**Kick-off: survey drone with vertical take-off**

Surveying offices and quarries ask us for a mapping drone that covers ground like an aeroplane but starts and lands where there is no strip. We will build a fixed-wing survey drone that takes off and lands vertically, 60 a year.

**What it must do**
- Carry a downward-looking camera package of up to 350 g. The chosen camera is a 58 × 64 × 33 mm box with a lens 50 mm across and 24 mm long, and M3 holes at 46 × 52 mm around the lens.
- Stay up for one hour on a charge, surveying at about 18 m/s.
- With the battery nearly empty, still lift at least 1.3 times its weight in hover.
- Survive a 3 g pull-up.

**Limits**
- Take-off mass no more than 4 kg; span no more than 2.2 m.
- Taken down, no piece longer than 1.1 m, to suit the customers' vehicles.
- One person rigs it. Wings, tail and battery go on and off without tools.
- That person can cut the power from outside without reaching through a rotor's disc.

**Conditions**
- Fair-weather flying from short, damp grass.
- It must still rig, and its controls move freely, after a night at −20 °C.

**Money and means**
- Aim for €4,800 in parts and labour without the camera, and no more than €5,000 of tooling for the whole aircraft.
- We have an assembly shop with a small machine room, bonding and painting. Our regular suppliers cover castings, composites, circuit boards, machining, moulding, plastic and metal printing, sheet metal, springs and wire, and cut sheet of most kinds.

**Design reasoning**

**What has to be lifted, and for how long**

I aim for 3.6 kg, or 35 N, and check against the 4 kg limit, 39 N. A pull-up at 3 g puts 3 × 35 / 2 = 53 N on each wing. An hour with a fifth of the charge in reserve leaves 216 × 0.8 = 173 Wh from a 6S2P lithium-ion pack, so the whole flight may average 170 W. Hover takes about 600 W and must be short; the wing has to do the rest.

**Three rotors, two of them tilting**

Four lift rotors and a separate cruise propeller need no tilt, but that is five drives, four of them stopped in the wind for an hour. A tail-sitter needs no tilt either, but it stands on its tail on uneven grass. I choose two front rotors that tilt forward for cruise and a third on top of the fin that stops.

The front pivots sit 127 mm ahead of my datum near the wing root's leading edge, the rear rotor 406 mm behind it. With the centre of mass at a quarter of the mean chord, 36 mm behind the datum, the rear rotor carries 163/533 of the weight: 10.8 N of its 18 N. Each front rotor carries 12.3 N of 19 N. An 11 inch disc then overlaps the leading edge by only about 13 mm, so the wing blocks little of its wash.

Both front propellers turn anticlockwise and the rear one clockwise. The leftover torque is about 0.27 N m, which 2.5 degrees of opposite front tilt cancels.

In balance, the front rotors limit total lift to 38 / 0.694 = 55 N. That would draw about 66 A, while the supply is held to 60 A, so I count on 51 N.

**Turning a running motor through 100 degrees**

Each front motor stands on a milled aluminium U, 46 mm wide, which tilts from 10 degrees back to 90 forward. A parallel ball link would keep only cos 50° = 64 per cent of its leverage at both ends and add two joints with play. So the servo's disc is screwed straight to one leg, and the other runs on a 4 × 9 × 4 mm flanged bearing.

Thrust passes through the pivot and asks no torque. The tilting mass, 0.155 kg at 46 mm, asks 0.07 N m, or 0.21 N m at 3 g. Rolling at 1 rad/s in hover adds less than 0.1 N m of gyroscopic torque. The servo gives 0.5 N m continuously and 1.3 N m at peak. A pin in a notch stops the U 3 degrees beyond each end.

The servo sits in a milled fork on a 10 mm square carbon beam. Full thrust bends that beam by 19 × 110 = 2.1 N m where it enters its seat: 21 MPa.

**A skin without moulds**

Moulded laminate would be lighter for its stiffness, but moulds for hull and both wings would break the tooling limit. At 60 a year I print the skins in sintered PA12 and let bought carbon tubes carry the bending. Wing skin is 1.0 mm, hull 1.2 mm. The process asks for exits for powder, so the ribs and end walls of the panels are pierced. Each wing is three panels and the hull three lengths, bonded on 12 mm spigots.

The span is 2.0 m and the area about 0.26 m², so at 18 m/s the wing needs a lift coefficient of 0.68. A 14 × 11 mm joiner crosses the hull. The 53 N acts 440 mm out: 23 N m, 140 MPa in the tube. Beyond the joiner's end a 10 × 8 mm spar takes over. About 58 per cent of the lift lies further out, 290 mm away on average: 9 N m, 155 MPa. At 4 kg these become 156 and 172 MPa, about a third of the 500 MPa that even woven carbon tube bears.

Nylon shrinks about 0.1 mm per metre and degree; carbon hardly moves. Cooling from 20 to −20 °C shortens the nylon along a spar by 2.9 mm, so the spar is bonded only at its root and has about 5 mm free at its tip. The joiner needs 1.3 mm at each end and has 2.3. The aileron's steel hinge wire needs 2.6 mm and has 4.

**Steering**

Ailerons and rudder each have a servo of their own, but of one thin type, with the same laminate horn and 37 mm link. At 25 m/s a fully deflected aileron asks roughly 0.08 N m, against 0.18 continuous. Brass bushes sit in both halves of the two bearings beside each horn, where the link pulls.

The tailplane moves as a whole, which saves a fixed half and its hinge. Just short of its stall at 25 m/s it makes about 6 N, 22 mm behind its pivot: 0.13 N m against 0.16 continuous. That is the thinnest margin of any servo. It turns on a 3 mm pin in a bronze bush.

**Fin-top motor, camera and ground contact**

The rear motor pulls up with 18 N, 156 mm behind the boom's joint: 2.8 N m, little over 1 MPa in the shell. Its screws clamp through aluminium sleeves that stand 0.5 mm above the printed floor, so the joint doesn't rely on squeezed nylon.

The camera hangs on a plywood plate and four rubber mounts over a window. Plywood also makes the trays and bulkheads: flat, light, laser-cut, no tooling.

It stands on its keel, a ventral skid and a sprung wire under each wing. I size each wire for 10 N, over a quarter of the weight. At its foot, 77 mm inboard of its upper bend, that makes 0.77 N m and 500 MPa, about half of what spring steel bears.

**Power, leads and air**

The pack feeds a 60 A fuse, then an arming key, then a power board with a 30 A fuse for each motor. The key is on the left flank behind the wing, outside all three discs, and breaks the plus lead. Power and signals cross each wing root in one mixed connector that mates as the wing slides home. The front motors' leads hang in a loop 44 mm ahead of the pivot and stay slack at full tilt. The rear motor's leads climb inside the fin. Two short hoses join the pitot tube to its sensor in the nose. Air enters two slots under the nose and leaves by three in the belly cover. The rear controller's heat sink stands out in the rear rotor's wash.

**Putting it together**

The centre hull gets its inserts, sockets and tray first, then the fitted-out nose and tail are bonded on. The power board and camera go in through the belly, the autopilot through the rear hatch, and they come out the same way. Each tilt unit is built on the bench; five screws free its U. The aileron wire draws out at the wing root.

In the field the wings slide on the joiner and two latches a side close. A thumb screw holds the tailplane, two captive ones the battery hatch. The key goes in last.

**Check against the brief**

- Camera, 350 g: met; its hole pattern and lens fit the plate, and at 3 g each rubber mount carries 2.6 N, or 0.05 MPa, far below what bonded rubber takes.
- One hour at 18 m/s: to be tested. The energy is there if the average stays at 170 W.
- Hover lift: to be tested on a thrust stand. By calculation it is 51/35 = 1.46 at the estimated mass, and 1.3 at 4 kg with nothing to spare for the wash that nacelles and fin fairing block. If the stand shows less, mass must come off or the supply's 60 A go up.
- 3 g: the tubes hold; bonded joints and nylon sockets are to be proof-loaded.
- Mass: 3.6 kg estimated without the balance weights for tailplane and nose, to be weighed with them. Span: met, 2.0 m.
- Longest piece: met, 0.95 m with the joiner drawn out.
- No tools for wings, tail and battery: met. Propellers need a spanner and a hex key. Rigging by one person is still to be tried.
- Outside power cut: met; the key sits 74 mm ahead of the rear disc's edge, the nearest of the three.
- −20 °C: the clearances above suffice by calculation; rigging and controls are to be tested cold.
- Damp grass: drains and varnish are provided; landings are to be tested. The power board hangs over the belly's open slots and must get a protective coating, which the model doesn't have.
- Cost: not costed. Neither the €4,800 nor the €5,000 of tooling is shown; both have to be worked out from suppliers' prices before release. Mould-free skins, laser-cut sheet and one servo type for ailerons and rudder serve it.

Some weak spots remain, and the first three could hurt someone. Losing any rotor in hover loses the aircraft. Keeping people safe from that is still missed: before release the autopilot must be set to keep the hover inside a fence, over ground kept empty of people. How wide has to be worked out from the hover's height and speed, and from how far the wing carries it as it falls. The tilt holds by servo torque, without a brake; if it jams forward, the blades reach 62 mm below the keel and strike on landing. So a switch on the pilot's transmitter must stop all three motors for a glide onto the grass, while the servos keep their power. It needs a guard, because in hover it would drop the aircraft. A stopped blade can still hang below the keel and break, so folding front propellers have to be worked out, and that landing is to be tested away from people. The tailplane has no balance mass, so safety from flutter is missed, and the first flight needs care. Before that it must get one ahead of its pivot, and the nose enough weight to keep the centre of mass where it is. The boom fills the middle there, so the mass has to sit on arms beside it; how stiff they must be, and what both weights come to, has to be worked out. The model still lacks the guarded switch, the folding propellers, the hover fence, the tailplane's balance mass, the nose weight and the power board's coating. The hatches have no gaskets, which keeps it to fair weather.

design.py (build123d, millimetres) builds the pieces and their assembly, and ends with product, the parts list, where each made piece names the folder of its shop programs. Its other words: bodies: what moves as one, the first standing still; joins: how the copies of a body hold; joints: a tree, each at 0 in the pose drawn; loops: pins that close a linkage; cables: drawn only; order: each copy with the way it comes from, and how far; show: about six seconds of the product at work; yearly: how many are made in a year; spec: the ratings, loads, sizes and flows of such a product; drives: what moves each axis; tools: tool points with their payload; balances: it walks, flies, swims or balances. Part 1 of 4:

FILE: design.py
"""Tilt tri-rotor VTOL survey drone. x runs out along the right wing, y toward the nose, z up."""

import math
from bisect import bisect
from functools import cache

from build123d import *


HULL = dict(full=(2.0, 2.8), rows=[  # y, half width, keel, crown, height of the widest line
    (-532, 5.5, 45, 59, 52), (-515, 9, 41, 66, 53), (-480, 13.5, 37, 73, 54), (-430, 15.5, 34, 78, 55), (-340, 17, 35, 80, 56),
    (-290, 19, 35, 83, 56), (-250, 22, 33, 86, 56), (-206, 27, 28, 92, 56), (-155, 36, 20, 101, 55), (-107, 45, 11, 110, 54),
    (-45, 52, 3, 121, 53), (10, 54, 0, 127, 52), (70, 53, 2, 124, 52), (120, 50, 6, 111, 50), (177, 41, 13, 88, 47),
    (225, 29, 23, 69, 45), (258, 16, 32, 57, 44), (274, 5, 39, 49, 44)])  # tip of the nose
FIN = [  # z, leading edge, trailing edge, thickness; the lowest rows are the ventral skid
    (0, -504, -520, 3), (4, -486, -524, 5), (10, -463, -525, 8), (20, -431, -525, 12), (28, -394, -525, 16), (36, -350, -525, 21),
    (56, -325, -526, 29), (76, -336, -528, 24), (86, -368, -530, 22), (95, -391, -533, 21), (109, -409, -537, 20), (149, -445, -548, 18),
    (173, -463, -555, 16), (186, -467, -559, 15), (200, -463, -566, 15), (212, -448, -573, 17), (222, -432, -578, 23),
    (230, -436, -582, 26), (242, -445, -587, 13)]
FAIRING = dict(full=(2.2, 2.2), rows=[
    (-590, 2, 240, 246, 243), (-565, 7, 236, 247, 241), (-530, 13, 227, 250, 239), (-485, 19, 221, 253, 237), (-440, 22, 220, 253, 235),
    (-420, 22.5, 221, 249, 234), (-400, 21, 223, 242, 233), (-386, 14, 226, 238, 232), (-380, 5, 229, 235, 232)])
TAIL_END, TAIL_JOINT, NOSE_JOINT, NOSE_TIP = HULL["rows"][0][0], -250, 4, HULL["rows"][-1][0]
WALL, GAP, SEAM, BOND, SLIP, PRESS = 1.2, 0.3, 0.5, 0.15, 0.1, 0.02  # hull wall, sliding gap, gap round a cover, glue line, machined play, grip on a dowel
LAP, PLY, LEDGE = 12, 3, 2  # length of a spigot, plywood, the ledge under a cover
REAR_HATCH = [(-211, 140), (-201, 80), (-108, 97), (-29, 95), (4, 140)]  # from the side: above, corner, middle, corner, above
FRONT_HATCH = [(36, 140), (20, 96), (120, 76), (204, 50), (240, 140)]
BELLY_COVER = [(-165, -20), (-143, 28), (-80, 28), (-16, 26), (-2, -20)]
TAIL_COVER = [(-472, 63), (-423, 63), (-428, 109), (-471, 109)]
TAILPLANE_COVER = (-447.75, 57.5, 39.5, 25)  # on the left: y and z of its middle, length, height
SPOT = 0.3  # spot face under a cover's screw
SCREWED = dict(head=4.6, hole=2.4, pad=6, deep=2.2, insert=3, boss=8)  # a cover's fixing: four diameters, and the depths of pad and boss
CAUGHT = dict(head=8.4, hole=4, pad=8, deep=4.3, insert=4, boss=14)  # the same for the front hatch's two captive thumb screws
CATCH_NECK, CATCH_THREAD, CATCH_HEAD = 8, 4, (8, 3.5)
HOOK_Y, HOOK_TURN, HOOK_W, HOOK_LIP = 31, 72, 8, (-4.7, -3.1)  # the front hatch's tongues under the deck
INLET, OUTLET = (12, 232), (9, -128)  # cooling air, x and y
DRAIN_D, DRAINS, LIMBER_D = 3, (22, -2), 9  # in the keel of nose and centre hull, and through the nose's ribs
FIN_DRAIN, FIN_VENT = (-499, 11.5), (-571, 12, 2.4)  # y and z of the hole in the ventral skid; y, length and width of the slot in the fairing's tail

# ---- Wing. Three bonded panels a side
ROOT_X, TIP_X, PANEL_JOINTS = 62, 1000, (400, 700)
ROOT_LE, ROOT_TE, ROOT_Z = 2, -183, 69
TIP_LE, TIP_TE, TIP_Z = -7, -83, 65
RAKE = [(860, 0), (910, 0), (938, 4), (960, 15), (982, 39), (TIP_X, 69)]  # x, set-back of the leading edge
STUB = [(16, 19, 1.5), (30, 13, 1.35), (42, 5, 1.15), (52, 1, 1.03), (ROOT_X, 0, 1)]  # root fillet: x, two thirds of the added chord, growth in thickness
INCIDENCE, CAMBER, THICKNESS, EDGE = 3.3, 0.02, 0.13, 0.9
SKIN, RIB, END_RIB = 1.0, 1.0, 2.5
RIBS = (120, 175, 220, 276, 322, 360, 445, 512, 560, 610, 750, 800, 865, 915)
JOINER_D, JOINER_BORE, JOINER_REACH, JOINER_Y, JOINER_Z = 14, 11, 320, -36, 78  # its sockets reach so far out in each wing
JOINER_FLOAT = 2  # at each end, so that the wings still shut on the hull when the nylon shrinks in the cold
JOINER_LENGTH = 2 * (JOINER_REACH - JOINER_FLOAT)
SPAR_D, SPAR_BORE, SPAR_ROOT, SPAR_TIP = 10, 8, (64, -56), (794, -42)
SPAR_SEAT, SPAR_FLOAT = 14, 4  # it is bonded only at the root, and slides in the ribs as the nylon grows with heat
ROOT_PIN_D, ROOT_PIN_Y, ROOT_PIN_LEAD, PLUG_Y = 5, -137, 2, -88
LATCH_Y, LATCH_SCREWS, KEEPER_SCREW = (-117, -24), (5.5, 16.5), -8.5
PLUG_PITCH, PLUG_POLE, PLUG_SEAT, PLUG_BACK = 33.3, 6.9, 4, 8.5  # D-sub shell size A: screws, power contacts, flange and back from the joint
SKID_X, SKID_Y, SKID_WIRE, SKID_LEAN = 672, -72, 2.5, 45
SKID_LEG, SKID_HOOK, SKID_FOOT, SKID_BEND = 18, 15, 10, 6  # the hooked leg lies in a groove under a screwed clamp
CLAMP_AT, CLAMP_SIZE, CLAMP_PITCH, SHEET = (SKID_LEG, SKID_BEND), (17, 18), 11, 2
WIRE, WIRE_BEND, WIRE_EDGE, WIRE_HOLE, WIRE_GUIDE = 1.5, 3, 0.4, 1.8, 3.5  # stainless spring wire of the hinges
HINGE_BUSH, HINGE_BUSH_EDGE, HINGE_SEAT = (2.5, 1.55, 3), 0.2, 2.7  # brass, in both halves of the two bearings beside each horn

# ---- Nacelles and tilt units
NACELLE = dict(full=(2.7, 3.0), rows=[
    (-95, 5, 69, 77, 73), (-70, 12, 60, 82, 72), (-40, 16, 57, 88, 73), (-10, 17.5, 56, 92, 74), (20, 18.5, 56, 95, 75), (55, 19.3, 57, 98, 76),
    (85, 19.3, 58, 99, 77), (103, 19.1, 60, 97, 78), (113, 18.7, 63, 94, 78)])
NACELLE_COVER = [(3, 40), (7, 68), (56, 68.5), (104, 68), (107, 40)]
TILT_X, TILT_Y, TILT_Z = 248, 127, 78
TILT_BACK, TILT_FORWARD, TILT_SPARE = 10, 90, 3
BEAM, BEAM_REAR, BEAM_FRONT, BEAM_BOLTS = 10, -152, -42, (-56.5, -47.5)  # y from the pivot
FORK_HALF, FORK_TAIL, FORK_END, FORK_SLOT, FORK_CORNER = 8.5, 6, -62, -39, 3
FORK_BOSS, FORK_BACK, FORK_FLOOR, FORK_LUGS = -18.5, -15.3, -13, (-33, 12.5)
CRADLE_GAP, CRADLE_LEG, CRADLE_DEPTH, CRADLE_TOP, CRADLE_PLATE, CRADLE_FILLET = 40, 3, 20, 30, 4, 1
IDLER_BORE, IDLER_D, IDLER_SHOULDER, IDLER_THREAD = 4, 9, 5, 4  # ball bearing F684 on an M3 shoulder screw
STOP_D, STOP_R, STOP_HUB = 3, 8, 6.3  # the stop pin, and the floor of the notch that it runs in
TILT_CASE, TILT_LUG, DISC_FACE = (-28, 7.5), 2.5, 16.8  # the tilt servo: its ends from the axis, its lugs, its disc
LUG_THREAD, SHAFT_HOLE, IDLER_SEAT = 7, 8, IDLER_D + 0.02  # the bearing is bonded with retaining compound
DISC_CIRCLE, MOTOR_CIRCLE = 14, 19  # 25-tooth servo disc, 4 x M2; 28 mm motor base, 4 x M3
LEAD_LOOP = 44  # the phase leads stand so far ahead of pivot and motor, and still lie slack round the fork's nose at full tilt

# ---- Rotors
MOTOR_D, MOTOR_H, SEAT_D, SEAT_H, HUB_H, SHAFT_D = 33.5, 34, 14, 5, 9, 5
SHAFT_THREAD = (12, 22.5)  # its start and the shaft's end, above the can
NUT_HEX, NUT_COLLAR, NUT_FLANGE = (8, 5.6), 1.5, (11.8, 1)  # DIN 6926 M5: the flange spreads the clamp over the nylon hub
REAR_Y, REAR_Z, REAR_D, REAR_H, REAR_HUB, HUB_SCREWS = -406, 231, 37, 28, 4.5, 12
REAR_LIP, REAR_FLOOR = 4, 5  # the fairing above and under the motor's base
LIMITER_D, LIMITER_FLANGE = 4.2, (7, 0.8)  # metal sleeves round its four screws
LIMITER_PROUD = 0.5  # they are bonded in and stand above the well's floor, so that the motor is bolted to metal alone
FRONT_PROP, REAR_PROP = (11, 7), (10, 4.5)  # diameter and pitch in inches
BLADE = [  # radius and chord as shares of the tip radius, and how far the blade is cranked up
    (0.04, 0.07, 0), (0.13, 0.11, 0.3), (0.27, 0.19, 1), (0.5, 0.17, 0.9), (0.75, 0.12, 0.7), (0.92, 0.07, 0.6), (1, 0.03, 0.6)]

# ---- Control surfaces. One kind of thin servo and horn serves both ailerons and the rudder
ARM, LINK, HORN, HORN_FOOT, HORN_HOLE = 17, 37, 2, (-16, -5.5), 1.7
BALL_SIDE, BALL_SHANK, ROD_END = 2.7, 14, 7  # ball links: from the ball's centre to its face, the socket's mouth and the rod
SERVO_CASE, SERVO_LUGS, SERVO_LUG_X, LUG, LUG_SCREW = (-20, -3, -17.5, 6, -4, 4), (-21, 9.5), -11, 1.5, 4.25  # case from its arm
AILERON_HORN_X, AILERON_ENDS, AILERON_CHORD, AILERON_NOSE, AILERON_DROP, AILERON_KNUCKLES = 495, (-39, 340), 33, 4.5, 1.3, (45, 145, 245)
AILERON_PIN, PIN_HANDLE, AILERON_THROW = (-431.5, 350), 8, 30  # the hinge wire is drawn out at the root by its bent end
PIN_TURN, PIN_SCREW = -15, (-0.9, 4.6, 2.1)  # that end lies in a groove under a screw's head
PIN_FLOAT = 4  # the outermost bearing is open past the wire's tip, which slides on as the nylon shrinks in the cold
AILERON_BUSHES = dict(fixed=[(AILERON_ENDS[0] - 0.8, -1), (AILERON_KNUCKLES[0] - 2.5, 1)],  # mouth along the hinge, and the way in
                      moving=[(AILERON_ENDS[0], 1), (AILERON_KNUCKLES[0] - 2.9, -1)])
RUDDER_Y, RUDDER_Z, RUDDER_LEAN, RUDDER_FOOT, RUDDER_HEAD = -497, 96, 20, 72, 181
RUDDER_ENDS, RUDDER_CHORDS, RUDDER_NOSE, RUDDER_THROW = (-33, 109), (38, 25), 5.2, 30
RUDDER_PIN = (-36, 160)  # its foot is pushed up from the servo bay to free the rudder
RUDDER_PIN_BOSS, RUDDER_PIN_SEAT = 5, 7  # its head is lacquered so deep in a boss under the fairing's crown
RUDDER_BUSHES = dict(fixed=[(-26.6, -1), (93.2, 1)], moving=[(-25, 1), (90, -1)])
RUDDER_SERVO_DROP = HORN + 2 * BALL_SIDE  # of its arm under the horn, so that the link's two balls lie in one plane between them
FIN_SPAR_D, FIN_SPAR_FOOT, FIN_SPAR_HEAD = 8, (-380, 38), (-524, 236)
TAILPLANE = [  # x, leading edge and trailing edge from the pivot, thickness
    (0, 12, -62, 5.5), (60, -2, -63, 5.2), (120, -17, -66, 4.8), (160, -31, -68, 3.8), (178, -46, -70, 2.6), (189, -66, -72, 1.4)]
PIVOT_Y, PIVOT_Z, PIVOT_D, BUSH_D, EYE_R, EYE_W, CHEEK, TAILPLANE_THROW = -542, 46, 3, 5, 4.5, 8, 2.9, 30
TAIL_HORN, SADDLE, THUMB_Y, SADDLE_PEG_Y, PEG_D = (-9, 19), (2.4, 5.4), -20, -29, 3
THUMB_D, THUMB_H, THUMB_L, THUMB_WASHER = 9, 6, 14, 0.5
SHOE, SHOE_Y, SHOE_Z, CLINCH_HOLE = (14, 24), -22, -3, 4.2  # the plate that clamps the tailplane under the saddle
TAILPLANE_ROOM = dict(ends=(12, 150), chord=(0.04, 0.78), thinner=1.9)  # its span, its shares of the chord, and both skins
POWDER_D, POWDER_HOLES = 4, [(16, -14), (16, -42), (145, -42)]
TANG_W, TANG_L, TANG_Z, TANG_SCREW = 6, 24, (47, 55), (6.4, -518, 51)
ROD_SLOTS = [(3, 64, -478), (1.6, 67.6, -478), (2.2, 69, -497)]  # half width, roof, front end; the finished link is fed in through the first
ROD_FLOOR, ROD_FEED = 57.6, 4.8
ROCKER_HALF, ROCKER_HORN, ROCKER_WEB, ROCKER_SLOT, ROCKER_CORNER = EYE_W / 2 + SLIP + CHEEK, 2.2, -6.5, -5.3, 2.2
TAIL_SPAR_D, TAIL_SPAR_Y, TAIL_SPAR_L = 3, -37, 220
TAIL_SERVO, TAIL_ARM, TAIL_LUG_X = (7.5, -442, 50), 16, -8

# ---- Equipment
TRAY_Z, TRAY_ENDS, TRAY_HALF, TRAY_SCREW, TRAY_GRIP = 70, (-158, -46), 29, (33, -51), 3
CAMERA_Y, CAMERA_Z, CAMERA_SCREW, DAMPER, DAMPER_H = -48, 31.5, (23, 26), (35, 18), 10
CAMERA, LENS_D, LENS_L = (58, 64, 33), 50, 24
WINDOW_D, WINDOW_T, WINDOW_Z = 32, 2, 6.3
BOARD_Y, BOARD_SIZE, BOARD_T, BOARD_CORNER, SPACER = -121, (62, 76), 1.6, 3, 5  # it hangs face down under the tray, over the belly cover
BOARD_HOLES = [(x, y) for x in (-15.25, 15.25) for y in (-14, 21)]
BOARD_INLET, BOARD_WING, BOARD_REAR = (0, 32.5), (26, 13.5), (7.5, -0.25)  # its XT60 and XT30 sockets, from its middle
XT60_PITCH, XT60_BODY, XT60_PIN = 7.2, (15.8, 8.2), 4.3
XT30_PITCH, XT30_BODY, XT30_NOSE, XT30_PLUG, XT30_FACE = 5, (10.2, 5.2), (8.8, 4, 6), 9.5, 5
BOARD_PILOT, BOARD_SERVO, BOARD_CAMERA = (-18, -5.5), (25, -14), (21, -2.5)  # its small sockets
BATTERY, BATTERY_Y, BATTERY_Z, BATTERY_EDGE = (66, 146, 45), 86.5, 26, 10
BATTERY_STOP, BATTERY_LOOP = (26.5, 161, 38), (36, 10, 13)  # inner edge, face and top of the stops ahead of it; its lifting loop
SHELF_Z, SHELF_SCREW, SHELF_FRONT, SHELF_RIB, SHELF_TAB, STRAP_Y, STRAP_W, FOAM = 21, (10, 79), 85, 58, 30, 36, 16, 2
FUSE, FUSE_X = (14, 48, 10), 14
BULKHEAD_Y, TAIL_BULKHEAD_Y, SOCKET_Z, SOCKET_PITCH, FLANGE = 10.2, TAIL_JOINT - LAP - PLY - 0.2, 92, 25, 3
KEY_Y, KEY_TURN, KEY_PITCH, KEY_PAD, XT90_PITCH, XT90_BODY = -205, -8, 31, 3, 11, (21, 10.4)  # the arming key: on the left, behind the wing, clear of all three discs
PILOT_Y, GNSS_Y, GNSS_Z, AIRSPEED = -72, -27, 89.5, (0, 214, 36)
ESC_SIZE, FRONT_ESC_Y, PILOT_SIZE = (18, 30, 7), 36, (32, 44, 13)
REAR_ESC, SINK, SINK_PITCH, SINK_FIN = (-15.5, -335, 55), (20, 43, 1.5), 37, 5  # its heat sink stands out of the boom's left flank, in the rear rotor's wash
PORT, PORTS = (4.6, 3), [*((x, -18) for x in (-12, -4, 4, 12)), *((x, y) for x in (-12, 12) for y in (-10, -3, 4, 11, 18))]  # sockets in the autopilot's top
RADIO, RECEIVER, RADIO_Y, RECEIVER_Y = (40, 19, 8), (30, 16, 7), -118, -148
PITOT_D, PITOT_ENDS, PITOT_SEAT, PITOT_Z, PITOT_DROOP = 4, (-25, 75), 16, 42.5, 9  # it points into the air of slow flight, with its static holes 60 ahead of the nose
SWITCH_AT, SMA_AT, WHIP_TURN = (-22.6, -236, 55), (13, -224, 29), 235

TILT = (-10, 5)
ROTOR, REAR_ROTOR = (-10, -33), 64
AILERON, TAILPLANE_POSE = (4, -12), -11  # trailing edge down

ADD, CUT, KEEP = Mode.ADD, Mode.SUBTRACT, Mode.INTERSECT
PILOT_HOLE, INSERT_HOLE = 1.7, 3  # for tapping screws 2.2 and heat-set inserts M2


# ---- Plain features, added to the part that is being built

def block(x0, x1, y0, y1, z0, z1, mode=ADD):
    with Locations(((x0 + x1) / 2, (y0 + y1) / 2, (z0 + z1) / 2)):
        Box(abs(x1 - x0), abs(y1 - y0), abs(z1 - z0), mode=mode)


def post(d, z0, z1, mode=ADD):
    with Locations((0, 0, (z0 + z1) / 2)):
        Cylinder(d / 2, abs(z1 - z0), mode=mode)


def barrel(d, x0, x1, mode=ADD):
    with Locations(((x0 + x1) / 2, 0, 0)):
        Cylinder(d / 2, abs(x1 - x0), rotation=(0, 90, 0), mode=mode)


def funnel(d, x0, x1):
    """Leads a hinge wire from the diameter d at x0 into its hole at x1."""
    with Locations(Pos((x0 + x1) / 2, 0, 0) * Rot(0, math.copysign(90, x1 - x0), 0)):
        Cone(d / 2, WIRE / 2, abs(x1 - x0), mode=CUT)


def turned(*profile):
    """A round piece about z from its (radius, z) outline."""
    with BuildPart() as piece:
        with BuildSketch(Plane.XZ):
            Polygon(*profile, align=None)
        revolve(axis=Axis.Z)
    return piece.part


def bent_wire(points, d=WIRE, radius=WIRE_BEND, edge=0.0):
    with BuildPart() as piece:
        with BuildLine() as path:
            FilletPolyline(*points, radius=radius)
        with BuildSketch(Plane(points[0], z_dir=Vector(points[1]) - Vector(points[0]))):
            Circle(d / 2)
        sweep(path=path.wire())
        if edge:
            chamfer(piece.faces().filter_by(GeomType.PLANE).edges(), edge)
    return piece.part


def mirrored(shape):
    with BuildPart() as piece:
        add(shape)
        mirror(about=Plane.YZ, mode=Mode.REPLACE)
    return piece.part


# ---- Places

def frame(origin, x, z):
    """A place from its origin, its z axis and the way its x axis leans."""
    z = Vector(z).normalized()
    return Plane(origin, Vector(x) - z * Vector(x).dot(z), z).location


def point(place, x=0, y=0, z=0):
    return (place * Pos(x, y, z)).position


def way(place, x=0, y=0, z=0):
    return point(place, x, y, z) - place.position


def both(place, even="y"):
    """The left and the right place of a piece that is symmetric along its own axis `even`."""
    flip = lambda v: Vector(-v.X, v.Y, v.Z)
    return [frame(flip(place.position), flip(way(place, x=-1 if even == "x" else 1)), flip(way(place, z=1))), place]


def pair(x, y):
    return [(-x, y), (x, y)]


def corners(x, y):
    return [(i * x, j * y) for i in (-1, 1) for j in (-1, 1)]


def ring(d):
    """Four places on a bolt circle."""
    return corners(d / 2 * math.sqrt(0.5), d / 2 * math.sqrt(0.5))


def steps(start, end, count):
    return [start + (end - start) * k / (count - 1) for k in range(count)]


# ---- Lofted bodies

def blend(rows, s):
    """The row at s, on curves that pass through the given rows and never overshoot them."""
    k = min(max(bisect([row[0] for row in rows], s) - 1, 0), len(rows) - 2)
    rates = [[(b - a) / (q[0] - p[0]) for a, b in zip(p, q)] for p, q in zip(rows, rows[1:])]
    slopes = [[2 * p * q / (p + q) if p * q > 0 else 0 for p, q in zip(rates[max(i - 1, 0)], rates[min(i, len(rates) - 1)])] for i in (k, k + 1)]
    h = rows[k + 1][0] - rows[k][0]
    t = (s - rows[k][0]) / h
    return [(1 + 2 * t) * (1 - t) ** 2 * a + t * (1 - t) ** 2 * h * p + t * t * (3 - 2 * t) * b + t * t * (t - 1) * h * q
            for a, b, p, q in zip(rows[k], rows[k + 1], *slopes)][1:]


def pod_point(body, y, turn, inset=0.0):
    """A point on a hull, nacelle or fairing, `turn` degrees up from its widest line and `inset` under its skin."""
    half, keel, crown, mid = blend(body["rows"], y)
    slant = [math.hypot(1, (b - a) / 6) for a, b in zip(blend(body["rows"], y - 3), blend(body["rows"], y + 3))]
    across, up = math.cos(math.radians(turn)), math.sin(math.radians(turn))
    high, power = (crown - mid - inset * slant[2], body["full"][0]) if up > 0 else (mid - keel - inset * slant[1], body["full"][1])
    reach = (abs(across) ** power + abs(up) ** power) ** (-1 / power)
    return Vector((half - inset * slant[0]) * reach * across, y, mid + high * reach * up)


def pod_section(body, y, inset=0.0):
    points = [pod_point(body, y, turn, inset) for turn in range(-162, 198, 18)]
    return Wire([Edge.make_spline(points, periodic=True, parameters=list(range(len(points) + 1)))])


def pod(body, y0, y1, inset=0.0, pitch=14):
    return Solid.make_loft([pod_section(body, y, inset) for y in steps(y0, y1, math.ceil((y1 - y0) / pitch) + 1)])


def pod_seat(body, y, turn, toward):
    """A screw's place on the skin: z points out, x toward the cover's opening."""
    along = pod_point(body, y + 1, turn) - pod_point(body, y - 1, turn)
    around = pod_point(body, y, turn + 1) - pod_point(body, y, turn - 1)
    return frame(pod_point(body, y, turn), toward, along.cross(around))


def foil_height(chord, thick, camber, s, side):
    """A NACA four-digit section with a blunt trailing edge, at the share s of its chord."""
    half = 5 * (0.2969 * math.sqrt(s) - 0.126 * s - 0.3516 * s ** 2 + 0.2843 * s ** 3 - 0.1036 * s ** 4)
    return 4 * camber * chord * s * (1 - s) + side * (thick * half + EDGE / 2 * s)


def foil(chord, thick, camber=0.0, inset=0.0):
    """Points round a section, with its nose at the origin and its tail toward -X."""
    last = next(k / 500 for k in range(500, 0, -1) if not inset or foil_height(chord, thick, 0, k / 500, 1) > inset + 0.5)

    def at(t):
        s = last * (1 - math.cos(min(abs(t), 1) * math.pi / 2))
        return Vector(-s * chord, foil_height(chord, thick, camber, s, math.copysign(1, t)))

    return [at(t) + (at(t + 0.02) - at(t - 0.02)).normalized().rotate(Axis.Z, 90) * inset for t in steps(-1, 1, 21)]


def foil_wire(points):
    return Wire([Edge.make_spline(points, parameters=list(range(len(points)))), Edge.make_line(points[-1], points[0])])


def planform(x):
    """Leading edge, trailing edge and the trailing edge's height."""
    t = (max(x, ROOT_X) - ROOT_X) / (TIP_X - ROOT_X)
    raked = blend(RAKE, x)[0] if x > RAKE[1][0] else 0
    return ROOT_LE + t * (TIP_LE - ROOT_LE) - raked, ROOT_TE + t * (TIP_TE - ROOT_TE), ROOT_Z + t * (TIP_Z - ROOT_Z)


def on_wing(x, y, side=0):
    """A point on the upper skin (1), the lower skin (-1) or midway between them."""
    front, back, z = planform(x)
    chord = front - back
    return Vector(x, y, z + (y - back) * math.tan(math.radians(INCIDENCE)) + foil_height(chord, THICKNESS * chord, CAMBER, (front - y) / chord, side))


def wing_section(x, inset=0.0):
    front, back, z = planform(x)
    longer, fatter = blend(STUB, x) if x < ROOT_X else (0, 1)
    points = foil(front - back + 1.5 * longer, max(THICKNESS * (front - back), 1.5) * fatter, CAMBER, inset)
    return foil_wire([Vector(x, front + p.X, z + (front + p.X - back) * math.tan(math.radians(INCIDENCE)) + p.Y) for p in points])


def wing(stations, inset=0.0):
    return Solid.make_loft([wing_section(x, inset) for x in stations], ruled=len(stations) == 2)


def fin(z0, z1, inset=0.0):
    """The fin, or the room `inset` under its skin, which stays further back where the leading edge is strongly swept."""
    sections = []
    for z in steps(z0, z1, round((z1 - z0) / 6)):
        front, back, thick = blend(FIN, z)
        front -= 1.5 * inset * (math.hypot(1, (blend(FIN, z + 3)[0] - blend(FIN, z - 3)[0]) / 6) - 1)
        sections.append(foil_wire([Vector(p.Y, front + p.X, z) for p in foil(front - back, thick, 0, inset)]))
    return Solid.make_loft(sections)


def flap(ends, chords, nose, drop=0.0, inset=0.0):
    """An aileron or rudder along its hinge X: a round nose and two flat sides."""
    wires = []
    for x, chord in zip(ends, chords):
        share, r = (nose - inset - EDGE / 2) / (nose - EDGE / 2), nose - inset
        top, bottom = Vector(x, 0, r), Vector(x, 0, -r)
        tail = [Vector(x, -chord * share, -drop * share + side * EDGE / 2) for side in (-1, 1)]
        wires.append(Wire([Edge.make_three_point_arc(top, (x, r, 0), bottom), *(Edge.make_line(a, b) for a, b in zip([bottom, *tail], [*tail, top]))]))
    return Solid.make_loft(wires, ruled=True)


# ---- Where things sit

UP, DOWN, FORE, AFT, RIGHT, LEFT = (Vector(v) for v in ((0, 0, 1), (0, 0, -1), (0, 1, 0), (0, -1, 0), (1, 0, 0), (-1, 0, 0)))
OVER, ALONG_X = Rot(180, 0, 0), Rot(0, 90, 0)
REAR_HATCH_SEATS = [*both(pod_seat(HULL, -170, 56, UP)), *both(pod_seat(HULL, -66, 50, UP)), pod_seat(HULL, -197, 90, FORE)]
HATCH_LIFT = Vector(0, 0.37, 1)
FRONT_HATCH_SEATS, FRONT_HATCH_HOOKS = both(pod_seat(HULL, 190, 25, HATCH_LIFT)), both(pod_seat(HULL, HOOK_Y, HOOK_TURN, FORE))
BELLY_SEATS = [*both(pod_seat(HULL, -115, -48, DOWN)), *both(pod_seat(HULL, CAMERA_Y, -40, DOWN))]
NACELLE_SEATS = [pod_seat(NACELLE, 12, -90, FORE), pod_seat(NACELLE, 98, -90, AFT)]
NACELLES, PIVOTS = both(Pos(TILT_X, 0, 0), "x"), both(Pos(TILT_X, TILT_Y, TILT_Z), "x")
CRADLES = [pivot * Rot(-tilt, 0, 0) for pivot, tilt in zip(PIVOTS, TILT)]
MOTORS = [cradle * Pos(0, 0, CRADLE_TOP) for cradle in CRADLES]
ROTORS = [motor * Rot(0, 0, turn) for motor, turn in zip(MOTORS, ROTOR)]
REAR_MOTOR = Pos(0, REAR_Y, REAR_Z)
REAR_ROTOR_AT = REAR_MOTOR * Rot(0, 0, REAR_ROTOR)
SPAR_LINE = on_wing(*SPAR_TIP) - on_wing(*SPAR_ROOT)
SPAR_AT, SPAR_LENGTH = frame(on_wing(*SPAR_ROOT), SPAR_LINE, SPAR_LINE.cross(FORE)), SPAR_TIP[0] - SPAR_ROOT[0]
FIN_SPAR_LINE = Vector(0, *FIN_SPAR_HEAD) - Vector(0, *FIN_SPAR_FOOT)
FIN_SPAR_AT, FIN_SPAR_LENGTH = frame((0, *FIN_SPAR_FOOT), FIN_SPAR_LINE, LEFT), round(FIN_SPAR_LINE.length)
JOINER_AT, ROOT_PIN_AT = Pos(0, JOINER_Y, JOINER_Z), Pos(on_wing(ROOT_X, ROOT_PIN_Y))
PLUG_AT = frame(on_wing(ROOT_X, PLUG_Y), RIGHT, RIGHT.cross(on_wing(ROOT_X, PLUG_Y + 1) - on_wing(ROOT_X, PLUG_Y - 1)))
LATCHES = [frame(on_wing(ROOT_X, y, 1), RIGHT, RIGHT.cross(on_wing(ROOT_X, y + 1, 1) - on_wing(ROOT_X, y - 1, 1))) * Pos(0, 0, -0.6) for y in LATCH_Y]
SKID_AT = Pos(on_wing(SKID_X, SKID_Y, -1) + UP * SKID_WIRE)
SKID_DROP = SKID_AT.position.Z - SKID_WIRE / 2
SKID_REACH = SKID_DROP * math.tan(math.radians(SKID_LEAN))
CLAMP = SKID_AT * Pos(*CLAMP_AT, -SKID_WIRE / 2) * OVER
CLAMP_SEATS = [[clamp * Pos(x, y) for x, y in pair(CLAMP_PITCH / 2, 0)] for clamp in both(CLAMP)]


def aileron_hinge():
    """X runs out along the hinge from the horn, Y forward to the servo's axis."""
    inner, outer = (on_wing(x, planform(x)[1] + AILERON_CHORD) for x in (AILERON_HORN_X, AILERON_HORN_X + AILERON_ENDS[1]))
    return frame(inner, outer - inner, (outer - inner).cross(on_wing(inner.X, inner.Y + LINK) - inner))


AILERON_AT = aileron_hinge()
RUDDER_AT = Pos(0, RUDDER_Y, RUDDER_Z) * Rot(RUDDER_LEAN, 0, 0) * Rot(0, -90, 0)
HINGES = [*both(AILERON_AT, "x"), RUDDER_AT]  # left aileron, right aileron, rudder
FLAPS = [hinge * Rot(pose, 0, 0) for hinge, pose in zip(HINGES, (*AILERON, 0))]
HANDS = (-1, 1, 1)  # the way along its hinge that each surface is drawn
SERVO_AXES = [hinge * Pos(-drop, LINK, 0) for hinge, drop in zip(HINGES, (0, 0, RUDDER_SERVO_DROP))]
SERVOS = [SERVO_AXES[0] * Rot(0, 180, 0), SERVO_AXES[1], SERVO_AXES[2] * OVER]
SERVO_ARMS = [axis * Rot(pose, 0, 0) * Rot(0, 0, turn) for axis, pose, turn in zip(SERVO_AXES, (*AILERON, 0), (180, 0, 0))]
LUG_SEATS = [*([Pos(point(servo, SERVO_LUG_X, y)) * Rot(hinge.orientation) * OVER for y in SERVO_LUGS] for servo, hinge in zip(SERVOS, HINGES)),
             [Pos(TAIL_SERVO) * Pos(TAIL_LUG_X, y) * Rot(0, -90, 0) for y in SERVO_LUGS]]
PIN_AT = AILERON_AT * Pos(AILERON_PIN[0], 0, 0) * Rot(PIN_TURN, 0, 0)
PINS, PIN_SEATS = [both(PIN_AT)[0] * OVER, PIN_AT], both(PIN_AT * Pos(PIN_SCREW) * Rot(0, -90, 0))
BUSHES = [[at * Pos(hand * (x + into * HINGE_BUSH[2]), 0, 0) * Rot(0, -90 * hand * into, 0)  # four a surface: two fixed, two moving; z leads out of the seat
           for at, half in ((hinge, "fixed"), (flap_at, "moving")) for x, into in bushes[half]]
          for hinge, flap_at, hand, bushes in zip(HINGES, FLAPS, HANDS, (AILERON_BUSHES, AILERON_BUSHES, RUDDER_BUSHES))]
TAIL_PIVOT = Pos(0, PIVOT_Y, PIVOT_Z)
TAILPLANE_AT = TAIL_PIVOT * Rot(TAILPLANE_POSE, 0, 0)


def tail_linkage():
    ball_x = TAIL_SERVO[0] - HORN / 2 - BALL_SIDE
    axis = Vector(ball_x, *TAIL_SERVO[1:])
    length = round((axis + UP * TAIL_ARM - point(TAIL_PIVOT, ball_x, *TAIL_HORN)).length)
    reach = point(TAILPLANE_AT, ball_x, *TAIL_HORN) - axis
    opening = math.acos((TAIL_ARM ** 2 + reach.length ** 2 - length ** 2) / (2 * TAIL_ARM * reach.length))
    return ball_x, length, math.degrees(math.atan2(reach.Z, -reach.Y) + opening)


def ball_beside(lever, side, length=ARM):
    """A link's ball on one side of a horn or arm; its +X points at the lever."""
    return lever * Pos(side * (HORN / 2 + BALL_SIDE), 0, -length) * Rot(0, 0, 90 + 90 * side)


BALL_X, TAIL_LINK, TAIL_ARM_ANGLE = tail_linkage()
TAIL_ARM_AT = Pos(TAIL_SERVO) * Rot(-90 - TAIL_ARM_ANGLE, 0, 0)
BALLS = [*((ball_beside(arm, 1), ball_beside(flap_at, side)) for arm, flap_at, side in zip(SERVO_ARMS, FLAPS, (-1, 1, -1))),  # on the servo's arm, on the horn
         (ball_beside(TAIL_ARM_AT, -1, TAIL_ARM), TAILPLANE_AT * Pos(BALL_X, *TAIL_HORN) * Rot(0, 0, 180))]
SOCKETS = [[frame(a.position, way(a, x=1), b.position - a.position) for a, b in (balls, balls[::-1])] for balls in BALLS]
TRAY_TOP = TRAY_Z + PLY
BOARD_AT, CAMERA_AT, SHELF_AT = Pos(0, BOARD_Y, TRAY_Z - SPACER) * Rot(0, 180, 0), Pos(0, CAMERA_Y, CAMERA_Z), Pos(0, BATTERY_Y, SHELF_Z)
CAMERA_LUGS = [CAMERA_AT * Pos(x, y, PLY + DAMPER_H) * OVER for x, y in corners(*DAMPER)]
OUTLETS = [*(Pos(-x, y, BOARD_T) * Rot(0, 0, 180) for x, y in pair(*BOARD_WING)), Pos(*BOARD_REAR, BOARD_T) * Rot(0, 0, 90)]  # on the board: left wing, right wing, rear motor
MOTOR_PLUGS = [BOARD_AT * at * Pos(0, 0, XT30_FACE) for at in OUTLETS]
INLET_AT, SOCKET_AT = BOARD_AT * Pos(*BOARD_INLET, BOARD_T + 8), Pos(0, BULKHEAD_Y, SOCKET_Z) * Rot(-90, 0, 0)
KEY_AT, SINK_AT = both(pod_seat(HULL, KEY_Y, KEY_TURN, FORE))[0], Pos(REAR_ESC) * Rot(0, -90, 0)
KEY_SEATS, SINK_SEATS = [KEY_AT * Pos(x, y, -0.5) for x, y in pair(KEY_PITCH / 2, 0)], [SINK_AT * Pos(y, x) for x, y in pair(SINK_PITCH / 2, 0)]
MOTOR_SEATS = [REAR_MOTOR * Pos(x, y, -REAR_FLOOR) * OVER for x, y in ring(MOTOR_CIRCLE)]
SWITCH, PITOT_AT = Pos(SWITCH_AT) * Rot(0, -90, 0), Pos(0, NOSE_TIP, PITOT_Z) * Rot(-90 - PITOT_DROOP, 0, 0)


# ---- Hatches and covers

def side_outline(points, grow=0.0, half=70):
    """A cover's outline as seen from the side, run across the body."""
    with BuildPart() as prism:
        with BuildSketch(Plane.YZ) as sketch:
            with BuildLine():
                Polyline(points[1], points[0], points[4], points[3])
                ThreePointArc(*points[1:4])
            make_face()
            fillet(sketch.vertices(), 8)
            if grow:
                offset(amount=grow)
        extrude(amount=half, both=True)
    return prism.part


def span_of(body, points):
    return min(p[0] for p in points) - 5, min(max(p[0] for p in points) + 5, body["rows"][-1][0])


def door_ledge(body, points, seats, fixing=SCREWED, half=70):
    """What stays inside the shell round an opening: the ledge and the bosses."""
    pad, boss = fixing["pad"], fixing["boss"]
    with BuildPart() as part:
        add(side_outline(points, 2, half))
        add(side_outline(points, -LEDGE, half + 1), mode=CUT)
        add(pod(body, *span_of(body, points), 2 * WALL + GAP), mode=CUT)
        with Locations(*seats):
            post(pad + 1, -boss, 0.5)
            block(-1.5 * pad, 0, -2.5, 2.5, -boss + 1, 0.5)
    return part.part


def door_recess(body, points, seats, fixing=SCREWED, half=70):
    pad, deep = fixing["pad"], fixing["deep"]
    with BuildPart() as part:
        add(side_outline(points, SEAM, half))
        add(pod(body, *span_of(body, points), WALL + GAP), mode=CUT)
        with Locations(*seats):
            post(pad + 1.4, -deep, 2)
            block(0, pad + 1, -pad / 2 - 0.2, pad / 2 + 0.2, -deep, 2)
            post(fixing["insert"], -fixing["boss"] + 1, 0)
    return part.part


def door(body, points, seats, inside=None, fixing=SCREWED):
    """A flush cover, cut from the skin, with a pad under each screw."""
    y0, y1 = span_of(body, points)
    with BuildPart() as room:
        add(pod(body, y0, y1, WALL))
        with Locations(*seats):
            post(fixing["pad"], -fixing["deep"], 1, CUT)
        if inside:
            add(inside, mode=CUT)
    with BuildPart() as part:
        add(pod(body, y0, y1))
        add(side_outline(points), mode=KEEP)
        add(room.part, mode=CUT)
        with Locations(*seats):
            post(fixing["head"], -SPOT, 2, CUT)
            post(fixing["hole"], -fixing["deep"] - 1, 0, CUT)
    return part.part


def make_rear_hatch():
    return door(HULL, REAR_HATCH, REAR_HATCH_SEATS)


def make_front_hatch():
    """Two tongues hook under the deck behind, and two thumb screws hold its front."""
    with BuildPart() as hatch:
        add(door(HULL, FRONT_HATCH, FRONT_HATCH_SEATS, fixing=CAUGHT))
        with Locations(*FRONT_HATCH_HOOKS):
            block(LEDGE + 1.5, LEDGE + 7, -HOOK_W / 2, HOOK_W / 2, HOOK_LIP[0], -WALL / 2)
            block(-LEDGE, LEDGE + 7, -HOOK_W / 2, HOOK_W / 2, *HOOK_LIP)
    return hatch.part


def make_belly_cover():
    with BuildPart() as collar:
        with Locations((0, CAMERA_Y)):
            post(WINDOW_D + 4, -1, WINDOW_Z + WINDOW_T)
    with BuildPart() as cover:
        add(door(HULL, BELLY_COVER, BELLY_SEATS, collar.part))
        with Locations((0, CAMERA_Y)):  # the camera's window
            post(WINDOW_D - 5, -1, WINDOW_Z, CUT)
            post(WINDOW_D + 0.6, WINDOW_Z, WINDOW_Z + WINDOW_T + 1, CUT)
        with BuildSketch():
            with Locations(*[(k * OUTLET[0], OUTLET[1]) for k in (-1, 0, 1)]):
                SlotOverall(18, 4, rotation=90)
        extrude(amount=26, mode=CUT)
    return cover.part


def make_nacelle_cover():
    with BuildPart() as cover:
        add(door(NACELLE, NACELLE_COVER, NACELLE_SEATS))
        with BuildSketch(Plane.XY.offset(50)):  # air leaves past the speed controller
            with Locations((-5, 30), (5, 30)):
                SlotOverall(18, 3.5, rotation=90)
        extrude(amount=12, mode=CUT)
    return cover.part


def servo_cover(skin, rooms, outline, k):
    """A piece of skin over servo k. Its two posts clamp the servo's lugs, and an arm that stands outside swings in its slot."""
    with BuildPart() as hollow:
        add(rooms)
        with Locations(*LUG_SEATS[k]):
            post(6.4, LUG / 2, 20, CUT)
    with BuildPart() as cover:
        add(skin)
        add(outline, mode=KEEP)
        add(hollow.part, mode=CUT)
        with Locations(*LUG_SEATS[k]):
            post(2.4, 0, 20, CUT)
            post(4.4, LUG_SCREW, 20, CUT)
        for axis in SERVO_AXES[k:k + 1]:
            with Locations(axis):
                block(-1.6, 1.6, -10, 10, -20, -3, CUT)
    return cover.part


def aileron_pocket(grow=0.0):
    with BuildPart() as pocket:
        with BuildSketch(Plane(SERVO_AXES[1]).offset(-LUG / 2 + grow)):
            with Locations((-9.5, -5.5)):
                RectangleRounded(29 + 2 * grow, 42 + 2 * grow, 3)
        extrude(amount=-20)
    return pocket.part


def tail_pocket(grow=0.0):
    with BuildPart() as pocket:
        with BuildSketch(Plane.YZ.offset(LUG / 2 if not grow else 4.6)) as sketch:
            Polygon(*TAIL_COVER, align=None)
            fillet(sketch.vertices(), 1.5)
            if grow:
                offset(amount=grow)
        extrude(amount=30)
    return pocket.part


def tailplane_pocket(grow=0.0):
    y, z, length, height = TAILPLANE_COVER
    with BuildPart() as pocket:
        with BuildSketch(Plane.YZ.offset(TAIL_SERVO[0] + TAIL_LUG_X - LUG / 2)):
            with Locations((y, z)):
                RectangleRounded(length + 2 * grow, height + 2 * grow, 1.5 + grow)
        extrude(amount=-30)
    return pocket.part


@cache
def make_right_servo_cover():
    return servo_cover(wing([450, 520]), wing([445, 525], SKIN), aileron_pocket(), 1)


def make_left_servo_cover():
    return mirrored(make_right_servo_cover())


def make_tail_servo_cover():
    return servo_cover(*tail_bodies(), tail_pocket(), 2)


def make_tailplane_servo_cover():
    return servo_cover(*tail_bodies(), tailplane_pocket(), 3)


# ---- Hull

def make_nose():
    stop_x, stop_y, stop_z = BATTERY_STOP
    with BuildPart() as inside:
        for y in (BATTERY_Y - SHELF_RIB, BATTERY_Y, BATTERY_Y + SHELF_RIB):
            block(-60, 60, y - 0.6, y + 0.6, -9, SHELF_Z)
            with Locations(Pos(pod_point(HULL, y, -90, WALL)) * Rot(90, 0, 0)):
                post(LIMBER_D, -1, 1, CUT)
        with Locations(*[SHELF_AT * Pos(x, y) for x, y in pair(*SHELF_SCREW)]):
            post(6, -30, 0)
        for side in (-1, 1):
            block(side * stop_x, side * 60, stop_y, stop_y + 3, 0, stop_z)
        with Locations(AIRSPEED):
            block(-7, 7, -9, 9, -1.5, 0)
            block(-0.7, 0.7, -9, 9, -30, 0)
        with Locations(PITOT_AT):
            post(PITOT_D + 3, -PITOT_SEAT, -4)
    with BuildPart() as room:
        add(pod(HULL, NOSE_JOINT - 1, NOSE_TIP - 9, WALL, pitch=10))
        add(inside.part, mode=CUT)
        add(door_ledge(HULL, FRONT_HATCH, FRONT_HATCH_SEATS, CAUGHT), mode=CUT)
    with BuildPart() as nose:
        add(pod(HULL, NOSE_JOINT, NOSE_TIP, pitch=10))
        add(room.part, mode=CUT)
        add(door_recess(HULL, FRONT_HATCH, FRONT_HATCH_SEATS, CAUGHT), mode=CUT)
        with Locations(*[SHELF_AT * Pos(x, y) for x, y in pair(*SHELF_SCREW)]):
            post(PILOT_HOLE, -7.3, 0, CUT)
        with Locations(*FRONT_HATCH_SEATS):  # the loosened screw's thread waits here
            post(CAUGHT["insert"] + 0.6, -SPOT - CATCH_NECK, 0, CUT)
        with Locations(PITOT_AT):
            post(PITOT_D + 2 * BOND, -PITOT_SEAT - 1, 1, CUT)
        with Locations((0, DRAINS[0])):
            post(DRAIN_D, -1, 4, CUT)
        with BuildSketch():
            with Locations(*pair(*INLET)):
                SlotOverall(18, 4, rotation=90)
        extrude(amount=38, mode=CUT)
    return nose.part


def root_seats(side):
    """Solid nylon behind the root's face, for latches, plug and pin: toward the wing (1) or the hull (-1)."""
    with BuildPart() as seats:
        with Locations(*LATCHES):
            with Locations(*[(x, 0) for x in (LATCH_SCREWS if side > 0 else [KEEPER_SCREW])]):
                post(6, -7.5, 5)
            block(0, 23 if side > 0 else -13, -5.3, 5.3, -1.4, 5)
        with Locations(PLUG_AT):
            block(0, side * (PLUG_SEAT + 1.5), -21.5, 21.5, -20, 20)
            with Locations((0, -PLUG_PITCH / 2), (0, PLUG_PITCH / 2)):
                barrel(5.5, 0, side * (PLUG_SEAT + 7.5))
        with Locations(ROOT_PIN_AT):
            block(0, side * 16, -4.5, 4.5, -20, 20)
        with Locations((ROOT_X, 0, 0)):
            block(-side, side * END_RIB, -220, 20, 50, 110)
    return seats.part


def root_cuts(side):
    with BuildPart() as cuts:
        with Locations(*LATCHES):
            block(-side, 22.5 if side > 0 else -12.3, -4.2, 4.2, 0, 8)
            with Locations(*[(x, 0) for x in (LATCH_SCREWS if side > 0 else [KEEPER_SCREW])]):
                post(PILOT_HOLE, -6.5, 1)
        with Locations(PLUG_AT):
            block(-side, side * PLUG_SEAT, -20, 20, -6.6, 6.6)
            block(0, side * 8, -13.7, 13.7, -5.3, 5.3)
            with Locations((0, -PLUG_PITCH / 2), (0, PLUG_PITCH / 2)):
                barrel(PILOT_HOLE, 0, side * (PLUG_SEAT + 6.5))
        with Locations(ROOT_PIN_AT):
            barrel(ROOT_PIN_D + (2 * BOND if side > 0 else GAP), -side, 14 if side > 0 else -11)
        if side < 0:
            with Locations(ROOT_PIN_AT * Pos(-ROOT_PIN_LEAD / 2, 0, 0) * Rot(0, -90, 0)):  # finds the pin of a wing that comes 1.4 degrees askew
                Cone(ROOT_PIN_D / 2 + ROOT_PIN_LEAD, ROOT_PIN_D / 2, ROOT_PIN_LEAD)
        with Locations(Pos(ROOT_X, JOINER_Y, JOINER_Z) * Rot(0, 90 * side, 0)):  # lead-in for the joiner
            Cone(JOINER_D / 2 + 1.6, JOINER_D / 2 - 0.4, 2)
    return cuts.part

def make_centre_hull():
    stub, stub_room = wing(steps(STUB[0][0], ROOT_X, 7)), wing(steps(STUB[0][0], ROOT_X - 1, 7), WALL)
    with BuildPart() as inside:
        with Locations(JOINER_AT):
            barrel(JOINER_D + 2.6, -ROOT_X, ROOT_X)
        with Locations((0, GNSS_Y, GNSS_Z)):
            block(-16, 16, -16, 16, -1.5, 0)
            with Locations((-12, 0), (12, 0)):
                block(-0.7, 0.7, -14, 12, -8, 0)
        with Locations(*[(x, y, TRAY_TOP) for x, y in pair(*TRAY_SCREW)]):
            post(6, 0, 9)
            block(-2, 2, 0, 10, 0, 9)
        for side in (-1, 1):
            block(side * (TRAY_HALF - 7), side * 40, TRAY_ENDS[0] - 2, TRAY_ENDS[0] + TRAY_GRIP, TRAY_Z - 2, TRAY_TOP + 2)
        for lug in CAMERA_LUGS:
            side = math.copysign(1, lug.position.X)
            with Locations(lug.position):
                post(8, 0, 5.5)
                block(0, side * 20, -4, 4, 0, 5.5)
                block(side * 7, side * 20, -0.7, 0.7, -7, 14)
        with Locations(KEY_AT):
            block(-KEY_PITCH / 2 - 5, KEY_PITCH / 2 + 5, -7.5, 7.5, -KEY_PAD, 2)
        with Locations(SMA_AT):
            post(13, -5, 2.5 + 6)
        with Locations(SWITCH):
            post(17, -2.5, 5)
        add([root_seats(-1), mirrored(root_seats(-1))])
    with BuildPart() as room:
        add(pod(HULL, TAIL_JOINT + 2, NOSE_JOINT - 2, WALL))
        add([stub_room, mirrored(stub_room)])
        add(inside.part, mode=CUT)
        add(door_ledge(HULL, REAR_HATCH, REAR_HATCH_SEATS), mode=CUT)
        add(door_ledge(HULL, BELLY_COVER, BELLY_SEATS), mode=CUT)
    with BuildPart() as hull:
        add(pod(HULL, TAIL_JOINT, NOSE_JOINT))
        add([stub, mirrored(stub)])
        with Locations(SMA_AT):
            post(10, 0, 6)
        add(room.part, mode=CUT)
        for y0, y1 in ((TAIL_JOINT - LAP, TAIL_JOINT), (NOSE_JOINT, NOSE_JOINT + LAP)):  # spigots for the tail and the nose
            add(pod(HULL, y0, y1, WALL + BOND, pitch=4))
        add(pod(HULL, TAIL_JOINT - LAP - 3, TAIL_JOINT + 3, 2 * WALL + BOND, pitch=6), mode=CUT)
        add(pod(HULL, NOSE_JOINT - 3, NOSE_JOINT + LAP + 3, 3 * WALL, pitch=6), mode=CUT)
        add(pod(HULL, BULKHEAD_Y, NOSE_JOINT + LAP + 3, 2 * WALL + BOND, pitch=5), mode=CUT)  # the front bulkhead's seat
        add(door_recess(HULL, REAR_HATCH, REAR_HATCH_SEATS), mode=CUT)
        add(door_recess(HULL, BELLY_COVER, BELLY_SEATS), mode=CUT)
        with BuildPart(mode=CUT):
            add([root_cuts(-1), mirrored(root_cuts(-1))])
            with Locations(JOINER_AT):
                barrel(JOINER_D + GAP, -ROOT_X - 1, ROOT_X + 1)
            with Locations(*[(x, y, TRAY_TOP) for x, y in pair(*TRAY_SCREW)]):
                post(PILOT_HOLE, 0, 7.3)
            block(-TRAY_HALF - 0.2, TRAY_HALF + 0.2, TRAY_ENDS[0] - GAP, TRAY_ENDS[0] + TRAY_GRIP + 1, TRAY_Z - 0.15, TRAY_TOP + 0.15)
            with Locations(*CAMERA_LUGS):
                post(4, -6, 0)
            with Locations(KEY_AT):
                block(-XT90_BODY[0] / 2 - GAP, XT90_BODY[0] / 2 + GAP, -XT90_BODY[1] / 2 - GAP, XT90_BODY[1] / 2 + GAP, -KEY_PAD - 1, 2)
            with Locations(*KEY_SEATS):
                post(3.3, -KEY_PAD, 0)
                post(6.2, 0, 2)
            with Locations((0, DRAINS[1])):
                post(DRAIN_D, -1, 4)
            with Locations(SMA_AT):
                post(6.6, -1, 10)
                post(10, 5, 10)
            with Locations(SWITCH):
                post(8.3, -4, 5)
                post(13, 0, 6)
    return hull.part


@cache
def tail_bodies():
    """The outside of boom, fin and fairing, and the room in them."""
    with BuildPart() as outside:
        add(pod(HULL, TAIL_END, TAIL_JOINT))
        add(fin(FIN[0][0], FIN[-1][0]))
        add(pod(FAIRING, FAIRING["rows"][0][0], FAIRING["rows"][-1][0], pitch=7))
    with BuildPart() as room:
        add(pod(HULL, TAIL_END + TANG_L + 3, TAIL_JOINT + 1, WALL))
        add(fin(10, 234, WALL))
        add(pod(FAIRING, FIN_VENT[0] - 8, REAR_Y - 14, WALL, pitch=10))
    return outside.part, room.part


def hinge_post(ends, nose):
    """The solid strip of wing or fin ahead of a flap, with walls at its ends."""
    block(ends[0] - 3.5, ends[1] + 3.5, -70, nose + 1.7, -15, 15)


def cove(ends, nose, knuckles=()):
    """The room that a flap swings in, less the knuckles that carry its wire."""
    with BuildPart() as part:
        barrel(2 * nose + 1.2, *ends)
        block(*ends, -70, 2.8, -15, 15)
        for x in knuckles:
            barrel(4.4, x - 2.5, x + 2.5, CUT)
            block(x - 2.5, x + 2.5, 0, 10, -1.8, 1.8, CUT)
    return part.part


def bush_seats(bushes):
    """Along a hinge. The bushes are bonded in them while a wire holds them in line."""
    for x, into in bushes:
        barrel(HINGE_SEAT, x - 2 * into, x + into * HINGE_BUSH[2], CUT)


def make_tail():
    outside, hollow = tail_bodies()
    with BuildPart() as rudder_post:
        with Locations(RUDDER_AT):
            hinge_post((RUDDER_ENDS[0] - 10, RUDDER_ENDS[1]), RUDDER_NOSE)
        block(-20, 20, -600, -400, RUDDER_FOOT - 5, RUDDER_HEAD + 4.5, KEEP)
    with BuildPart() as inside:
        with Locations(FIN_SPAR_AT):
            barrel(FIN_SPAR_D + 3, -15, 18)
            with Locations((104, 0), (FIN_SPAR_LENGTH - 10, 0)):
                block(-3, 3, -6, 6, -25, 25)
        with Locations(*LUG_SEATS[2], *LUG_SEATS[3]):
            post(6.4, -15, -LUG / 2)
        with Locations(*LUG_SEATS[3]):
            block(-16, 0, -0.7, 0.7, -15, -LUG / 2)
        with Locations(RUDDER_AT):
            for x, into in RUDDER_BUSHES["fixed"]:
                barrel(5.5, x, x + into * (HINGE_BUSH[2] + 1.5 + 2 * (into > 0)))
            barrel(RUDDER_PIN_BOSS, RUDDER_PIN[1] - RUDDER_PIN_SEAT, RUDDER_PIN[1] + RUDDER_PIN_SEAT)
        with Locations(SINK_AT):
            block(-SINK[0] / 2 - 2, SINK[0] / 2 + 2, -SINK[1] / 2 - 2, SINK[1] / 2 + 2, -1.5, 5)
        with Locations(*SINK_SEATS):
            post(6, -5.5, 0)
        with Locations(REAR_MOTOR):
            block(-30, 30, -REAR_D / 2 - 3.5, 0, -20, 30)
        block(-8, 8, TAIL_END, TAIL_END + TANG_L + 3, TANG_Z[0] - 3, RUDDER_FOOT)
        add(rudder_post.part)
    with BuildPart() as room:
        add(hollow)
        add(inside.part, mode=CUT)
    with BuildPart() as rudder_bay:
        with Locations(RUDDER_AT):
            add(cove((RUDDER_ENDS[0] - 10, RUDDER_ENDS[1] + 10), RUDDER_NOSE))
        block(-20, 20, -600, -400, RUDDER_FOOT - 1.2, RUDDER_HEAD + 2, KEEP)
        with Locations((0, RUDDER_Y + (RUDDER_Z - RUDDER_FOOT) * math.tan(math.radians(RUDDER_LEAN)), RUDDER_FOOT)):  # the rudder stands on this pad
            post(4.4, -2, -0.4, CUT)
    with BuildPart() as tail:
        add(outside)
        add(room.part, mode=CUT)
        with Locations(RUDDER_AT):
            bush_seats(RUDDER_BUSHES["fixed"])
            head = RUDDER_BUSHES["fixed"][1][0] + HINGE_BUSH[2]
            funnel(3.8, head + 3.6, head + 1)
        with BuildPart(mode=CUT):
            add([rudder_bay.part, tail_pocket(SEAM), tailplane_pocket(SEAM)])
            with Locations(RUDDER_AT):
                barrel(WIRE_HOLE, RUDDER_PIN[0] - 2, RUDDER_PIN[1] + 6)
            with Locations(FIN_SPAR_AT):
                barrel(FIN_SPAR_D + 2 * BOND, -30, FIN_SPAR_LENGTH)
            with Locations(*LUG_SEATS[2], *LUG_SEATS[3]):
                post(INSERT_HOLE, -LUG / 2 - 4, 0)
            with Locations(REAR_MOTOR):
                post(REAR_D + 2.5, -LIMITER_PROUD, 30)
                block(-30, 30, -3, 40, REAR_LIP, 30)
                block(-4.5, 4.5, -REAR_D / 2 - 5, 0, 1.5, 6)
                post(SHAFT_HOLE, -25, 0)  # drains the motor's well
            with Locations(*MOTOR_SEATS):
                post(LIMITER_D + 0.2, -REAR_FLOOR, 0)
                post(LIMITER_FLANGE[0] + 0.6, 0, 20)
            with Locations(SINK_AT):
                block(-SINK[0] / 2 - GAP, SINK[0] / 2 + GAP, -SINK[1] / 2 - GAP, SINK[1] / 2 + GAP, 0, 8)
                block(-ESC_SIZE[0] / 2 - GAP, ESC_SIZE[0] / 2 + GAP, -ESC_SIZE[1] / 2 - GAP, ESC_SIZE[1] / 2 + GAP, -ESC_SIZE[2], 0)
            with Locations(*SINK_SEATS):
                post(INSERT_HOLE, -6, 0)
            with Locations((0, *FIN_DRAIN)):
                barrel(DRAIN_D, -8, 8)
            with BuildSketch(Plane.XY.offset(blend(FAIRING["rows"], FIN_VENT[0])[3])):
                with Locations((0, FIN_VENT[0])):
                    SlotOverall(*FIN_VENT[1:], rotation=90)
            extrude(amount=10)
            block(-TANG_W / 2 - BOND, TANG_W / 2 + BOND, TAIL_END - 1, TAIL_END + TANG_L + 4, TANG_Z[0] - GAP, TANG_Z[1] + GAP)
            with Locations(TANG_SCREW):
                barrel(2.4, -TANG_SCREW[0], 0)
                barrel(4.6, 0, 5)
            for half, roof, front in ROD_SLOTS:
                block(BALL_X - half, BALL_X + half, TAIL_END - 1, front, ROD_FLOOR, roof)
    return tail.part


def bulkhead_outline(y, inset):
    """The inside of the hull over a bulkhead's thickness, flat."""
    narrow = min((y, y + PLY), key=lambda at: blend(HULL["rows"], at)[0])
    return Face(Wire([Edge.make_spline([Vector(p.X, p.Z) for p in (pod_point(HULL, narrow, turn, inset) for turn in range(-162, 198, 18))],
                                       periodic=True, parameters=list(range(21)))]))


def make_front_bulkhead():  # stops the battery, and carries its socket and the battery tray's tab
    with BuildPart() as bulkhead:
        with BuildSketch():
            add(bulkhead_outline(BULKHEAD_Y, 2 * (WALL + BOND)))
            with Locations((-22, 50), (22, 50)):
                RectangleRounded(36, 40, 8, mode=CUT)
            with Locations((0, 110)):
                SlotOverall(30, 10, mode=CUT)
            with Locations((0, 12)):
                SlotOverall(30, 8, mode=CUT)
            with Locations((0, SHELF_Z + PLY / 2)):
                Rectangle(SHELF_TAB + GAP, PLY + 0.2, mode=CUT)
            with Locations((-30, 84), (30, 84)):
                Circle(6, mode=CUT)
            with Locations((0, SOCKET_Z)):
                RectangleRounded(XT60_BODY[0] + 0.6, XT60_BODY[1] + 0.6, 0.6, mode=CUT)
                with GridLocations(SOCKET_PITCH, 0, 2, 1):
                    Circle(1.65, mode=CUT)
        extrude(amount=PLY)
    return bulkhead.part


def make_tail_bulkhead():
    with BuildPart() as bulkhead:
        with BuildSketch():
            add(bulkhead_outline(TAIL_BULKHEAD_Y, WALL + BOND))
            with Locations((0, 58)):
                SlotOverall(37, 27, rotation=90, mode=CUT)
        extrude(amount=PLY)
    return bulkhead.part


def make_avionics_tray():  # the autopilot's floor and the power board's roof
    (rear, front), (ear_x, ear_y) = TRAY_ENDS, TRAY_SCREW
    with BuildPart() as tray:
        with BuildSketch() as sketch:
            right = [(TRAY_HALF, rear), (TRAY_HALF, ear_y - 14), (ear_x + 5, ear_y - 5), (ear_x + 5, front)]
            Polygon(*right, *[(-x, y) for x, y in right[::-1]], align=None)
            fillet(sketch.vertices(), 2)
            with Locations(*[(x, BOARD_Y + y) for x, y in BOARD_HOLES]):
                Circle(1.65, mode=CUT)
            with Locations(*pair(*TRAY_SCREW)):
                Circle(1.25, mode=CUT)
        extrude(amount=PLY)
    return tray.part


def make_camera_plate():  # lies round the lens; its waist passes the belly cover's bosses
    with BuildPart() as plate:
        with BuildSketch() as sketch:
            Rectangle(CAMERA[0] + 8, CAMERA[1])
            with GridLocations(0, 2 * DAMPER[1], 1, 2):
                Rectangle(2 * DAMPER[0] + 11, 14)
            fillet(sketch.vertices(), 3)
            Circle(LENS_D / 2 + 0.5, mode=CUT)
            with Locations(*corners(*DAMPER), *corners(*CAMERA_SCREW)):
                Circle(1.65, mode=CUT)
        extrude(amount=PLY)
    return plate.part


def make_battery_tray():
    tab, rear, front = BULKHEAD_Y - BATTERY_Y, BULKHEAD_Y + PLY + GAP - BATTERY_Y, SHELF_FRONT
    with BuildPart() as tray:
        with BuildSketch() as sketch:
            right = [(31, rear), (31, front - 30), (22, front)]
            Polygon(*right, *[(-x, y) for x, y in right[::-1]], align=None)
            fillet(sketch.vertices(), 4)
            with Locations((0, tab)):
                RectangleRounded(SHELF_TAB, 3 * PLY, 1.5, align=(Align.CENTER, Align.MIN))
            with Locations(*corners(32, STRAP_Y)):
                RectangleRounded(7, STRAP_W + 2, 1, mode=CUT)
            SlotOverall(96, 22, rotation=90, mode=CUT)
            with Locations(*pair(*SHELF_SCREW)):
                Circle(1.25, mode=CUT)
        extrude(amount=PLY)
    return tray.part


def make_battery_pad():
    with BuildPart() as pad:
        with BuildSketch():
            RectangleRounded(46, 130, 4)
        extrude(amount=FOAM)
    return pad.part


def make_window():
    with BuildPart() as window:
        post(WINDOW_D, 0, WINDOW_T)
    return window.part
